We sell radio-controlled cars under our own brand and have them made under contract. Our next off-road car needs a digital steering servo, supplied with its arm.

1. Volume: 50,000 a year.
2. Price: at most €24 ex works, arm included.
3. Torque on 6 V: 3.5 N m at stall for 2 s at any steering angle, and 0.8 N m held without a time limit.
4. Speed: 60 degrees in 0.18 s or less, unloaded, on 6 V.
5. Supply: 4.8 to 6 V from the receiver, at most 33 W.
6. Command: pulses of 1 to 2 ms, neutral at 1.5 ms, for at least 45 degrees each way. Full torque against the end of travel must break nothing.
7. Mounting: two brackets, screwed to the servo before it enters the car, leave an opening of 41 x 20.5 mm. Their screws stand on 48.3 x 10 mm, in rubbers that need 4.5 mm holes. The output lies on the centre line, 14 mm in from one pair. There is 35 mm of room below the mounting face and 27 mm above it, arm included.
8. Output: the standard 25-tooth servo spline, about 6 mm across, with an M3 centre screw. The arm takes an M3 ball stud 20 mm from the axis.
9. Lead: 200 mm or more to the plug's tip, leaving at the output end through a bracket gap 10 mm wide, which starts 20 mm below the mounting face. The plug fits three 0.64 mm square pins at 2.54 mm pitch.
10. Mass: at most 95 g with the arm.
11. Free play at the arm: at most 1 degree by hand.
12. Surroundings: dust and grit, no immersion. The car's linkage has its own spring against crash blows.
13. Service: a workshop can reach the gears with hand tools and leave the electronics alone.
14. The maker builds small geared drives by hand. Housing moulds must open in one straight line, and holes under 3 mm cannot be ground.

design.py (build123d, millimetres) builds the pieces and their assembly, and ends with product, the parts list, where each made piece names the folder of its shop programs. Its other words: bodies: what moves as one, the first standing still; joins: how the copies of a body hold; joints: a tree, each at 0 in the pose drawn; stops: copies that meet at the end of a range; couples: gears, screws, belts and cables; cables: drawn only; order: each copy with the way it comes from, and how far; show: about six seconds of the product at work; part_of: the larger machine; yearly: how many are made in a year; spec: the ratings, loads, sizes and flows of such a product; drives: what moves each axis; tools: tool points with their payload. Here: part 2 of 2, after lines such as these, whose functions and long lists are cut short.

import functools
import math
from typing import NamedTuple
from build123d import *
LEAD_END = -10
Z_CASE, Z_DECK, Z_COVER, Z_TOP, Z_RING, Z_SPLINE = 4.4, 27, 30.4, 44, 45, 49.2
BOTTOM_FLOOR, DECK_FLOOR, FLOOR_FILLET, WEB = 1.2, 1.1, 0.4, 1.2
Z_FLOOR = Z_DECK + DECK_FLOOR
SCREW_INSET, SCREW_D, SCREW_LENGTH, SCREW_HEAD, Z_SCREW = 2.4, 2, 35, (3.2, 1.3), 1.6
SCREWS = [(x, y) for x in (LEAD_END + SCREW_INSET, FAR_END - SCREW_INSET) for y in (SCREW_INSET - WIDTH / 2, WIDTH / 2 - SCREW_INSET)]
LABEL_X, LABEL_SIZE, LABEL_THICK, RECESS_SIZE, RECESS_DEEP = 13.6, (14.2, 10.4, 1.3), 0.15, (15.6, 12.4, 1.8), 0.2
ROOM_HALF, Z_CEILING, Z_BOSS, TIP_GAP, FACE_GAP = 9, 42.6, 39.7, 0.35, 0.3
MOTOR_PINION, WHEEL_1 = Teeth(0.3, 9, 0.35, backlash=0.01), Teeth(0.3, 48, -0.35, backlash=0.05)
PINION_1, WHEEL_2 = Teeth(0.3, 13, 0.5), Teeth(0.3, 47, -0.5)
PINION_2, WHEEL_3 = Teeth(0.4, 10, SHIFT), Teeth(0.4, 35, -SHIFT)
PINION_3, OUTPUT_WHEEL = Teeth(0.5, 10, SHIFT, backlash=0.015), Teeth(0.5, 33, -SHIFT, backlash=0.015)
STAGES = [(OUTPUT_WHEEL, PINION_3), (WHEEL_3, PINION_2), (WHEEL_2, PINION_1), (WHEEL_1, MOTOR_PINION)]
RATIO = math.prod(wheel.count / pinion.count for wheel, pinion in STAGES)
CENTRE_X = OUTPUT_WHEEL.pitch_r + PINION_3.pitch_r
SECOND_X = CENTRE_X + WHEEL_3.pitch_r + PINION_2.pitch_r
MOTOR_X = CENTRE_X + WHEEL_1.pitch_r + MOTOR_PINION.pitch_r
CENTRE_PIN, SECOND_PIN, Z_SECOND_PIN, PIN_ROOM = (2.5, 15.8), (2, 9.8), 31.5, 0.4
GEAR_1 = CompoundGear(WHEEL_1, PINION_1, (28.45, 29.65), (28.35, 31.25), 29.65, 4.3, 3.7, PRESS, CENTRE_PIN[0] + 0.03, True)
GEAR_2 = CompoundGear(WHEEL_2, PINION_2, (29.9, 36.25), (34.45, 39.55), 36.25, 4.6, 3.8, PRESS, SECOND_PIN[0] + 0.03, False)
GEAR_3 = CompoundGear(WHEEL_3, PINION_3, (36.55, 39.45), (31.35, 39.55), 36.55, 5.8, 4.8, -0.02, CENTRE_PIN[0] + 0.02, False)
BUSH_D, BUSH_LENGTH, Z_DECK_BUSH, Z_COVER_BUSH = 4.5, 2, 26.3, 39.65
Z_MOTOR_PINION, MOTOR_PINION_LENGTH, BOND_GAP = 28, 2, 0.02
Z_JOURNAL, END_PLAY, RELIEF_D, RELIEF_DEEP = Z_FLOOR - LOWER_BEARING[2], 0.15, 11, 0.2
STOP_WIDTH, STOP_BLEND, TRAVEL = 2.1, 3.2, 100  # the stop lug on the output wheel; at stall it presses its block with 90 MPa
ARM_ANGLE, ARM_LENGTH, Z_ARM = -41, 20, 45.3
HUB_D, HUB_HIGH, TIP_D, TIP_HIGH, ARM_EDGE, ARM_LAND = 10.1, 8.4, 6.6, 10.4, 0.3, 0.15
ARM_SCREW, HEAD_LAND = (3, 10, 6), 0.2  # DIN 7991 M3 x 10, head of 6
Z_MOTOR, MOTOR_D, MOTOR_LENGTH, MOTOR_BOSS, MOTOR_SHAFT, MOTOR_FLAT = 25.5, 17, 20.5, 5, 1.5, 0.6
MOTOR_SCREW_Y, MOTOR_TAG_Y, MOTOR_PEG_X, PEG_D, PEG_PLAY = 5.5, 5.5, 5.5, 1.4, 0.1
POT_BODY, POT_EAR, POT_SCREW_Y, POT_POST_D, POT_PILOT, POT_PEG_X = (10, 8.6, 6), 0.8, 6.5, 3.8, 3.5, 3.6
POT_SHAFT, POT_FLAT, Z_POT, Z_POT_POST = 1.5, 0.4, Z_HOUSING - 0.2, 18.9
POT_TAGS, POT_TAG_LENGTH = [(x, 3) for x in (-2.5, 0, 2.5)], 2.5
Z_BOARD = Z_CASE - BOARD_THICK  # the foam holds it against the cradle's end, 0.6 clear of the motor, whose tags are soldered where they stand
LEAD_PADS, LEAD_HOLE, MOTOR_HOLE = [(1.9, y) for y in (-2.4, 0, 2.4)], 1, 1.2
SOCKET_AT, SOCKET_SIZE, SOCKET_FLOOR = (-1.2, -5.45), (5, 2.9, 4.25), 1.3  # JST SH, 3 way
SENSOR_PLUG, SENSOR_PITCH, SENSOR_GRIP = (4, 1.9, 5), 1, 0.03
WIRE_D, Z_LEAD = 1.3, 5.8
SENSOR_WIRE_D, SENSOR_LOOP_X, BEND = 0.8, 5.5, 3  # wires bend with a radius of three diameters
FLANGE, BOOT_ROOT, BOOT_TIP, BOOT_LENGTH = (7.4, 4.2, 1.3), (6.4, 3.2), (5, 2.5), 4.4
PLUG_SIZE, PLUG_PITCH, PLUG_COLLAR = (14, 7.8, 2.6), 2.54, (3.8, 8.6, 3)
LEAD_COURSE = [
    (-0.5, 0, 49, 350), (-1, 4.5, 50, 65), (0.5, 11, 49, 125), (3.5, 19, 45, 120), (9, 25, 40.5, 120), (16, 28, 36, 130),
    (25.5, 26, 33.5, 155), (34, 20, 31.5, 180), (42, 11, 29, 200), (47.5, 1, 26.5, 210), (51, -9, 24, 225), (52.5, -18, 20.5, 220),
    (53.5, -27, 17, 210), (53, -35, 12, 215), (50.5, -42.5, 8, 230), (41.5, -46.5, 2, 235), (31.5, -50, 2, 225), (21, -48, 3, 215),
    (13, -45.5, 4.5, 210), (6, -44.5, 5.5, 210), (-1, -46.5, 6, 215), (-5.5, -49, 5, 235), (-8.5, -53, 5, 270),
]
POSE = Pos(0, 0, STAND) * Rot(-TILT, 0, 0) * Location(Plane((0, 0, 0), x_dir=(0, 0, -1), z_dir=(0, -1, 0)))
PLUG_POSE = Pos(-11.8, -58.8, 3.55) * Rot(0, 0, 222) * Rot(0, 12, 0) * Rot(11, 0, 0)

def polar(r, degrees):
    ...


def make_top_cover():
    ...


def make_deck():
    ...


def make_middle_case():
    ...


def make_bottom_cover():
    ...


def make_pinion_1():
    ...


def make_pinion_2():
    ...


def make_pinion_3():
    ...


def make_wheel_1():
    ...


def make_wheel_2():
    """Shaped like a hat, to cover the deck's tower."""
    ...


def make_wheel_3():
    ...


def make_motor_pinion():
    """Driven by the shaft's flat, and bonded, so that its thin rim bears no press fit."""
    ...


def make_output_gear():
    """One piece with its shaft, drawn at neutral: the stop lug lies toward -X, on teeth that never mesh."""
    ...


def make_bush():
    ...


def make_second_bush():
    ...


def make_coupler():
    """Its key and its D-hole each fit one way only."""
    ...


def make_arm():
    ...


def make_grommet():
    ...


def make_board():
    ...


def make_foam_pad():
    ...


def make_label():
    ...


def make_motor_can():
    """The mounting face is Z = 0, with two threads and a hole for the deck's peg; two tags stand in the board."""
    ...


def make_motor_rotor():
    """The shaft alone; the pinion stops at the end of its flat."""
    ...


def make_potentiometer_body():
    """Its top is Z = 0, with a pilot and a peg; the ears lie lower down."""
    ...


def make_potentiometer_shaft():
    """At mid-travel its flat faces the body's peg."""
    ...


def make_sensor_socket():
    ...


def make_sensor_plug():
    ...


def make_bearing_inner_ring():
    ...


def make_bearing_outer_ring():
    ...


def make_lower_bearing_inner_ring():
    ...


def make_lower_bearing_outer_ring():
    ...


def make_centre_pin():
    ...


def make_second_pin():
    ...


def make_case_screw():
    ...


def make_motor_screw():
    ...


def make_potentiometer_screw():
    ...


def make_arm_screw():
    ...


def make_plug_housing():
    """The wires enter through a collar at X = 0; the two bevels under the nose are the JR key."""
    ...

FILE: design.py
def make_plug_contact():
    """A crimp barrel and a box for the pin, on the wire's axis."""
    with BuildPart() as contact:
        with Locations((7.6, 0, 0)):
            Box(PLUG_SIZE[0] - 0.8 - 7.6, 1.7, 1.7, align=(Align.MIN, Align.CENTER, Align.CENTER))
        with Locations((1.5, 0, -0.1)):
            Box(6.1, 1.7, 1.5, align=(Align.MIN, Align.CENTER, Align.CENTER))
        with Locations((8.6, 0, 0)):
            Box(6, 0.64, 0.64, align=(Align.MIN, Align.CENTER, Align.CENTER), mode=Mode.SUBTRACT)
    return contact.part


# ---- Places ----
def meshed(teeth, turn, toward, other):
    """The turn at which the other gear, lying in the direction toward, meshes with this one."""
    return toward + 180 - (180 - teeth.count * (toward - turn)) / other.count


TURN_3 = meshed(OUTPUT_WHEEL, 0, 0, PINION_3)
TURN_2 = meshed(WHEEL_3, TURN_3, 0, PINION_2)
TURN_1 = meshed(WHEEL_2, TURN_2, 180, PINION_1)
TURN_MOTOR = meshed(WHEEL_1, TURN_1, 0, MOTOR_PINION)


def at(x=0, y=0, z=0, turn=0, flip=False):
    """A place in the servo's frame."""
    return POSE * Pos(x, y, z) * Rot(0, 0, turn) * Rot(180 * flip, 0, 0)


def point(x, y, z, frame=POSE):
    return list((frame * Pos(x, y, z)).position)


def way(x, y, z, frame=POSE):
    return list((Vector(point(x, y, z, frame)) - frame.position).normalized())


if __name__ == "__main__":
    centre_bush, contact = make_bush(), make_plug_contact()
    case_screw, motor_screw, potentiometer_screw = make_case_screw(), make_motor_screw(), make_potentiometer_screw()
    assembly = Compound(children=[
        at() * make_middle_case(),  # Middle case-1
        at() * make_deck(),  # Gear deck-1
        at() * make_top_cover(),  # Top cover-1
        at() * make_bottom_cover(),  # Bottom cover-1
        at(LABEL_X, 0, Z_TOP - RECESS_DEEP) * make_label(),  # Label-1
        *[at(x, y, Z_SCREW, flip=True) * case_screw for x, y in SCREWS],  # Case screw
        at(CENTRE_X, 0, Z_DECK_BUSH) * centre_bush,  # Bush-1
        at(CENTRE_X, 0, Z_COVER_BUSH + BUSH_LENGTH, flip=True) * centre_bush,  # Bush-2
        at(SECOND_X, 0, Z_COVER_BUSH + BUSH_LENGTH, flip=True) * make_second_bush(),  # Second bush-1
        at(CENTRE_X, 0, Z_DECK_BUSH) * make_centre_pin(),  # Centre pin-1
        at(SECOND_X, 0, Z_SECOND_PIN) * make_second_pin(),  # Second pin-1
        at(MOTOR_X, 0, Z_MOTOR) * make_motor_can(),  # Motor can-1
        at(MOTOR_X, 0, Z_MOTOR, TURN_MOTOR) * make_motor_rotor(),  # Motor rotor-1
        *[at(MOTOR_X, y, Z_FLOOR) * motor_screw for y in (-MOTOR_SCREW_Y, MOTOR_SCREW_Y)],  # Motor screw
        at(MOTOR_X, 0, Z_MOTOR_PINION, TURN_MOTOR) * make_motor_pinion(),  # Motor pinion-1
        at(CENTRE_X, 0, GEAR_1.wheel_z[0], TURN_1) * make_wheel_1(),  # Wheel 1-1
        at(CENTRE_X, 0, GEAR_1.pinion_z[0], TURN_1) * make_pinion_1(),  # Pinion 1-1
        at(SECOND_X, 0, GEAR_2.wheel_z[0], TURN_2) * make_wheel_2(),  # Wheel 2-1
        at(SECOND_X, 0, GEAR_2.pinion_z[0], TURN_2) * make_pinion_2(),  # Pinion 2-1
        at(CENTRE_X, 0, GEAR_3.wheel_z[0], TURN_3) * make_wheel_3(),  # Wheel 3-1
        at(CENTRE_X, 0, GEAR_3.pinion_z[0], TURN_3) * make_pinion_3(),  # Pinion 3-1
        at(0, 0, Z_JOURNAL) * make_output_gear(),  # Output gear-1
        at(0, 0, Z_JOURNAL) * make_coupler(),  # Coupler-1
        at(0, 0, Z_BOSS) * make_bearing_inner_ring(),  # Bearing inner ring-1
        at(0, 0, Z_BOSS) * make_bearing_outer_ring(),  # Bearing outer ring-1
        at(0, 0, Z_JOURNAL) * make_lower_bearing_inner_ring(),  # Lower bearing inner ring-1
        at(0, 0, Z_JOURNAL) * make_lower_bearing_outer_ring(),  # Lower bearing outer ring-1
        at(0, 0, Z_ARM, ARM_ANGLE) * make_arm(),  # Arm-1
        at(0, 0, Z_ARM + HUB_HIGH, ARM_ANGLE) * make_arm_screw(),  # Arm screw-1
        at(0, 0, Z_POT) * make_potentiometer_body(),  # Potentiometer body-1
        at(0, 0, Z_POT) * make_potentiometer_shaft(),  # Potentiometer shaft-1
        *[at(0, y, Z_POT_POST - POT_EAR, flip=True) * potentiometer_screw for y in (-POT_SCREW_Y, POT_SCREW_Y)],  # Potentiometer screw
        at(0, 0, Z_BOARD) * make_board(),  # Control board-1
        at(*SOCKET_AT, Z_CASE) * make_sensor_socket(),  # Sensor socket-1
        at(*SOCKET_AT, Z_CASE + SOCKET_FLOOR) * make_sensor_plug(),  # Sensor plug-1
        at(MOTOR_X, 0, BOTTOM_FLOOR) * make_foam_pad(),  # Foam pad-1
        POSE * Location(Plane((LEAD_END, 0, Z_LEAD), x_dir=(0, -1, 0), z_dir=(-1, 0, 0))) * make_grommet(),  # Grommet-1
        PLUG_POSE * make_plug_housing(),  # Plug housing-1
        *[PLUG_POSE * Pos(0, k * PLUG_PITCH, PLUG_SIZE[2] / 2) * contact for k in (-1, 0, 1)],  # Plug contact
    ])


def lead_wire(k, finish):
    """One wire of the flat lead: it arches from its hole in the board to the grommet, and runs on to its contact in the plug."""
    x, y = LEAD_PADS[k + 1]
    radius, boot_end = BEND * WIRE_D, LEAD_END - FLANGE[2] - BOOT_LENGTH
    fall = math.acos((radius + Z_LEAD - Z_CASE) / (2 * radius))
    stops = [(point(x, y, Z_CASE), way(0, 0, 1)), (point(x - radius, y, Z_CASE + radius), way(-1, 0, 0)),
             (point(x - radius * (1 + math.sin(fall)), (y + k * WIRE_D) / 2, Z_CASE + radius * math.cos(fall)), way(-math.cos(fall), -0.3 * k, -math.sin(fall))),
             (point(x - radius * (1 + 2 * math.sin(fall)), k * WIRE_D, Z_LEAD), way(-1, 0, 0)), (point(boot_end, k * WIRE_D, Z_LEAD), way(-1, 0, 0))]
    course = [Vector(point(boot_end, 0, Z_LEAD)), *[Vector(row[:3]) for row in LEAD_COURSE], Vector(point(0, 0, PLUG_SIZE[2] / 2, PLUG_POSE))]
    for before, here, after, row in zip(course, course[1:], course[2:], LEAD_COURSE):
        along = ((here - before).normalized() + (after - here).normalized()).normalized()
        across = along.cross(Vector(0, -1, 0)).normalized().rotate(Axis((0, 0, 0), along), -row[3])
        stops.append((list(here + across * k * WIRE_D), list(along)))
    stops += [(point(x, -k * PLUG_PITCH, PLUG_SIZE[2] / 2, PLUG_POSE), way(1, 0, 0, PLUG_POSE)) for x in (0, 1.5)]
    return {"d": WIRE_D, "finish": finish, "through": [["case", *stop] for stop in stops]}


def sensor_wire(k, finish):
    """From a tag of the potentiometer to its plug, in a loop of 30 mm that lets the plug hang out of the case to meet the board."""
    (tag_x, tag_y), (plug_x, plug_y) = POT_TAGS[k], (SOCKET_AT[0] + (1 - k) * SENSOR_PITCH, SOCKET_AT[1])
    z_tag, z_plug = Z_POT - POT_BODY[2] - POT_TAG_LENGTH, Z_CASE + SOCKET_FLOOR + SENSOR_PLUG[2]
    down, up, half = BEND * SENSOR_WIRE_D + (2 - k) * SENSOR_PITCH, BEND * SENSOR_WIRE_D + k * SENSOR_PITCH, (tag_y - plug_y) / 2
    stops = [((tag_x, tag_y, z_tag), (0, 0, -1)), ((tag_x + down, tag_y, z_tag - down), (1, 0, 0)),
             ((SENSOR_LOOP_X + half, tag_y - half, (z_tag - down + z_plug + up) / 2), (0, -1, 0.3)),
             ((plug_x + up, plug_y, z_plug + up), (-1, 0, 0)), ((plug_x, plug_y, z_plug), (0, 0, -1))]
    return {"d": SENSOR_WIRE_D, "finish": finish, "through": [["case", point(*place), way(*along)] for place, along in stops]}


def copies(name, count):
    return [f"{name}-{k + 1}" for k in range(count)]


def put(names, side, travel):
    return {"put": names, "from": side, "travel": travel}


def hinge(name, x, z):
    return {"name": name, "type": "hinge", "on": "case", "moves": name, "at": point(x, 0, z), "axis": ABOVE}


def made(folder, material, finish):
    return {"folder": folder, "material": material, "finish": finish}


ABOVE, BELOW = way(0, 0, 1), way(0, 0, -1)
NYLON, GEAR_STEEL, BLACK = "PA6-GF30", "case-hardening steel 16MnCr5", "#2a2b2e plastic"
MOTOR_RPM, MOTOR_STALL, MOTOR_AMPS, EFFICIENCY = 13700, 23, 5.5, 0.69  # the train's efficiency at a friction of 0.14
CURRENT_CAP, BOARD_AMPS = 5.4, 0.01  # the controller's limit for the motor, and what the board itself draws
STALL = round(MOTOR_STALL / 1000 * CURRENT_CAP / MOTOR_AMPS * RATIO * EFFICIENCY, 1)
MOTOR = f"coreless DC motor {MOTOR_D} x {MOTOR_LENGTH}, 6 V, {MOTOR_RPM} rpm, stall {MOTOR_STALL} mNm at {MOTOR_AMPS} A"
POTENTIOMETER = "servo potentiometer 5 kohm 220 deg"
PLUG = "JR servo plug, 3 way, 2.54 pitch"
UPPER, LOWER = "open ball bearing 6x13x3.5 (686A), static rating 440 N", "ball bearing 695ZZ 5x13x4, static rating 430 N"

product = {
    "name": "Digital steel-gear steering servo",
    "yearly": 50000,
    "part_of": "radio-controlled car",
    "pieces": {
        "Middle case": made("middle_case", "aluminium 6063-T6", "#ee8a2a anodised aluminium"),
        "Gear deck": made("gear_deck", NYLON, BLACK),
        "Top cover": made("top_cover", NYLON, BLACK),
        "Bottom cover": made("bottom_cover", NYLON, BLACK),
        "Label": made("label", "PET", "#f7b733 plastic"),
        "Bush": made("bush", "brass C360", "brass"),
        "Second bush": made("second_bush", "brass C360", "brass"),
        "Motor pinion": made("motor_pinion", GEAR_STEEL, "steel"),
        "Wheel 1": made("wheel_1", "alloy steel 42CrMo4", "steel"),
        "Wheel 2": made("wheel_2", GEAR_STEEL, "steel"),
        "Wheel 3": made("wheel_3", GEAR_STEEL, "steel"),
        "Pinion 1": made("pinion_1", GEAR_STEEL, "steel"),
        "Pinion 2": made("pinion_2", GEAR_STEEL, "steel"),
        "Pinion 3": made("pinion_3", GEAR_STEEL, "steel"),
        "Output gear": made("output_gear", GEAR_STEEL, "steel"),
        "Coupler": made("coupler", "acetal (POM)", "black plastic"),
        "Arm": made("arm", "sintered steel", "#a39d94 steel"),
        "Grommet": made("grommet", "rubber NBR", "black rubber"),
        "Foam pad": made("foam_pad", "foam", "dark grey foam"),
        "Control board": made("control_board", "FR4", "green"),
        "Motor can": {"bought": MOTOR, "finish": "nickel", "material": "steel", "grams": 23, "threads": [
            {"male": False, "d": 1.6, "pitch": 0.35, "from": [0, y, 0], "to": [0, y, -3.4]} for y in (-MOTOR_SCREW_Y, MOTOR_SCREW_Y)]},
        "Motor rotor": {"bought": MOTOR, "finish": "steel", "material": "steel", "grams": 0.35},
        "Potentiometer body": {"bought": POTENTIOMETER, "finish": "black plastic", "grams": 1.5},
        "Potentiometer shaft": {"bought": POTENTIOMETER, "finish": "steel", "grams": 0.1},
        "Sensor socket": {"bought": "JST SH socket BM03B-SRSS-TB, 3 way", "finish": "ivory plastic", "material": "PA6-GF30", "grams": 0.06},
        "Sensor plug": {"bought": "JST SH plug SHR-03V-S with crimp contacts, 3 way", "finish": "white plastic", "material": "PBT-GF30", "grams": 0.06},
        "Bearing inner ring": {"bought": UPPER, "finish": "steel", "grams": 0.6},
        "Bearing outer ring": {"bought": UPPER, "finish": "steel", "grams": 1.3},
        "Lower bearing inner ring": {"bought": LOWER, "finish": "steel", "grams": 0.7},
        "Lower bearing outer ring": {"bought": LOWER, "finish": "steel", "grams": 1.7},
        "Centre pin": {"bought": "hardened ground pin 2.5x15.8, needle roller DIN 5402", "finish": "steel", "material": "bearing steel 100Cr6"},
        "Second pin": {"bought": "hardened ground pin 2x9.8, needle roller DIN 5402", "finish": "steel", "material": "bearing steel 100Cr6"},
        "Case screw": {"bought": "thread-forming pan head screw 2x35", "finish": "blackened steel", "material": "steel", "threads": [
            {"male": True, "d": SCREW_D, "pitch": -0.6, "from": [0, 0, 10 - SCREW_LENGTH], "to": [0, 0, -SCREW_LENGTH]}]},
        "Motor screw": {"bought": "ISO7045 M1.6x5"},
        "Potentiometer screw": {"bought": "TAPPING 2x5"},
        "Arm screw": {"bought": "DIN 7991 countersunk socket screw M3x10", "finish": "blackened steel", "material": "steel", "threads": [
            {"male": True, "d": ARM_SCREW[0], "pitch": 0.5, "from": [0, 0, -1.7], "to": [0, 0, -ARM_SCREW[1]]}]},
        "Plug housing": {"bought": PLUG, "finish": BLACK, "material": "PBT-GF30", "grams": 0.25},
        "Plug contact": {"bought": PLUG, "finish": "gold", "material": "phosphor bronze", "grams": 0.1},
    },
    "bodies": {
        "case": ["Middle case-1"],
        "output": ["Output gear-1", "Coupler-1", "Bearing inner ring-1", "Lower bearing inner ring-1", "Potentiometer shaft-1", "Arm-1", "Arm screw-1"],
        "gear 3": ["Wheel 3-1", "Pinion 3-1"],
        "gear 2": ["Wheel 2-1", "Pinion 2-1"],
        "gear 1": ["Wheel 1-1", "Pinion 1-1"],
        "rotor": ["Motor rotor-1", "Motor pinion-1"],
    },
    # Besides these, the arm's and the motor's screws are set with locking compound, and the lead is bonded in its grommet
    # What is pressed into nylon is knurled (the bushes) or shut in at both ends (pin and bearings); both inner rings are push fits.
    "joins": [
        ["Bush-1", "Gear deck-1", "press"], ["Bush-2", "Top cover-1", "press"], ["Second bush-1", "Top cover-1", "press"],
        ["Second pin-1", "Gear deck-1", "press"], ["Top cover-1", "Gear deck-1", "press"],
        ["Pinion 1-1", "Wheel 1-1", "press"], ["Pinion 2-1", "Wheel 2-1", "press"],
        ["Pinion 3-1", "Wheel 3-1", "glue"], ["Motor pinion-1", "Motor rotor-1", "glue"],  # retaining compound; teeth and flat carry the torque
        ["Coupler-1", "Output gear-1", "press"],
        ["Lower bearing outer ring-1", "Gear deck-1", "press"], ["Bearing outer ring-1", "Top cover-1", "press"],
        ["Motor can-1", "Middle case-1", "glue"],  # heat-conducting silicone fills the cradle's gap, so that the case cools the motor
        ["Control board-1", "Motor can-1", "solder"], ["Sensor socket-1", "Control board-1", "solder"], ["Sensor plug-1", "Sensor socket-1", "press"],
        ["Label-1", "Top cover-1", "glue"], ["Foam pad-1", "Bottom cover-1", "glue"],
    ],
    "joints": [
        # From stop to stop, as a hand can turn it; the controller keeps within 90 degrees each way, and never drives into them
        {**hinge("output", 0, Z_BOSS), "range": [-TRAVEL, TRAVEL]},
        hinge("gear 3", CENTRE_X, GEAR_3.shoulder_z), hinge("gear 2", SECOND_X, GEAR_2.shoulder_z),
        hinge("gear 1", CENTRE_X, GEAR_1.shoulder_z), hinge("rotor", MOTOR_X, Z_MOTOR),
    ],
    "stops": [{"joint": "output", "at": end, "between": ["Output gear-1", "Top cover-1"]} for end in (-TRAVEL, TRAVEL)],
    "couples": [{"follows": follows, "drive": drive, "ratio": -wheel.count / small.count, "between": between} for (wheel, small), (follows, drive, between) in zip(STAGES, [
        ("gear 3", "output", ["Pinion 3-1", "Output gear-1"]), ("gear 2", "gear 3", ["Pinion 2-1", "Wheel 3-1"]),
        ("gear 1", "gear 2", ["Pinion 1-1", "Wheel 2-1"]), ("rotor", "gear 1", ["Motor pinion-1", "Wheel 1-1"])])],
    # 3.5 N m at stall, for 2 s, after which the controller folds the current back to a quarter; 0.16 s for 60 degrees
    "drives": [{"joint": "output", "by": ["Motor can-1", "Motor rotor-1"], "rated": round(STALL / 4, 1), "peak": STALL, "speed": round(6 * MOTOR_RPM / RATIO), "brake": False}],
    "tools": [{"on": "Arm-1", "at": point(*polar(ARM_LENGTH, ARM_ANGLE), Z_ARM + TIP_HIGH), "payload_kg": 4.5}],
    # Supply: 4.8 to 6 V, capped by the controller at 5.4 A for the motor, from the host through the plug; red is plus, brown is ground (22 AWG).
    # 3.3 V, 10 mA, from the board's regulator for the controller and the potentiometer.
    # Command: pulses of 1 to 2 ms on the orange wire, to a timer input of the controller.
    # Motor: MOSFET bridge on the board, with a gate driver, a shunt and its amplifier, through the motor's two tags, which are soldered into it.
    # Potentiometer: three wires and a keyed plug to the board's socket; the white one takes the wiper to the 12-bit converter.
    # There is no brake and no stop button: the host cuts the supply.
    "cables": [
        lead_wire(-1, "#f58a3c plastic"), lead_wire(0, "#c8203a plastic"), lead_wire(1, "#35251f plastic"),
        sensor_wire(0, "red plastic"), sensor_wire(1, "white plastic"), sensor_wire(2, "black plastic"),
    ],
    # The gearbox is built and greased from above, and its cover, tight on four spigots, holds it shut. It is then turned over once, for the electrics.
    # The potentiometer comes with its wires and plug, and the board with the lead, its grommet and its plug
    "order": [
        *[{"group": f"gear {k}", "steps": [{"put": [f"Pinion {k}-1"]}, put([f"Wheel {k}-1"], side, 8)]} for k, side in ((1, BELOW), (2, BELOW), (3, ABOVE))],
        {"group": "motor", "steps": [{"put": ["Motor can-1", "Motor rotor-1"]}, put(["Motor pinion-1"], ABOVE, 5)]},
        {"group": "output", "steps": [{"put": ["Output gear-1"]}, put(["Coupler-1"], BELOW, 7)]},
        {"group": "cover", "steps": [{"put": ["Top cover-1"]}, put(["Bush-2", "Second bush-1"], BELOW, 16), put(["Bearing inner ring-1", "Bearing outer ring-1"], BELOW, 17)]},
        {"group": "deck", "steps": [{"put": ["Gear deck-1"]}, put(["Bush-1", "Second pin-1"], ABOVE, 12), put(["Lower bearing inner ring-1", "Lower bearing outer ring-1"], ABOVE, 20)]},
        {"group": "board", "steps": [{"put": ["Control board-1"]}, put(["Sensor socket-1"], ABOVE, 8), put(["Sensor plug-1"], ABOVE, 10)]},
        {"put": ["@motor"]},
        put(["@deck"], ABOVE, 14),
        put(copies("Motor screw", 2), ABOVE, 20),
        {"put": ["@gear 1"], "path": [way(-1, 0, 0), [16 * v for v in ABOVE]]},
        put(["Centre pin-1"], ABOVE, 18),
        put(["@output"], ABOVE, 24),
        put(["@gear 2"], ABOVE, 22),
        put(["@gear 3"], ABOVE, 32),
        put(["@cover"], ABOVE, 40),
        put(["Potentiometer body-1", "Potentiometer shaft-1"], BELOW, 28),
        put(copies("Potentiometer screw", 2), BELOW, 24),
        put(["Middle case-1"], BELOW, 38),
        put(["@board", "Grommet-1"], BELOW, 52),
        {"group": "bottom", "steps": [{"put": ["Bottom cover-1"]}, put(["Foam pad-1"], ABOVE, 6)]},
        put(["@bottom"], BELOW, 66),
        put(copies("Case screw", 4), BELOW, 90),
        put(["Label-1"], ABOVE, 76),
        put(["Arm-1"], ABOVE, 80),
        put(["Arm screw-1"], ABOVE, 94),
        put(["Plug housing-1", *copies("Plug contact", 3)], [0, 0, 1], 10),
    ],
    "show": [
        {"move": {"output": -50}, "seconds": 0.8}, {"move": {"output": 50}, "seconds": 1.2}, {"move": {"output": 0}, "seconds": 0.6},
        {"move": {"output": -90}, "seconds": 1}, {"move": {"output": 90}, "seconds": 1.6}, {"move": {"output": 0}, "seconds": 0.8},
    ],
    "spec": {"grams": 86, "volts": 6, "watts": round(6 * (CURRENT_CAP + BOARD_AMPS), 1), "loads": [{"joint": "output", "newton_metres": 3.5}]},
}
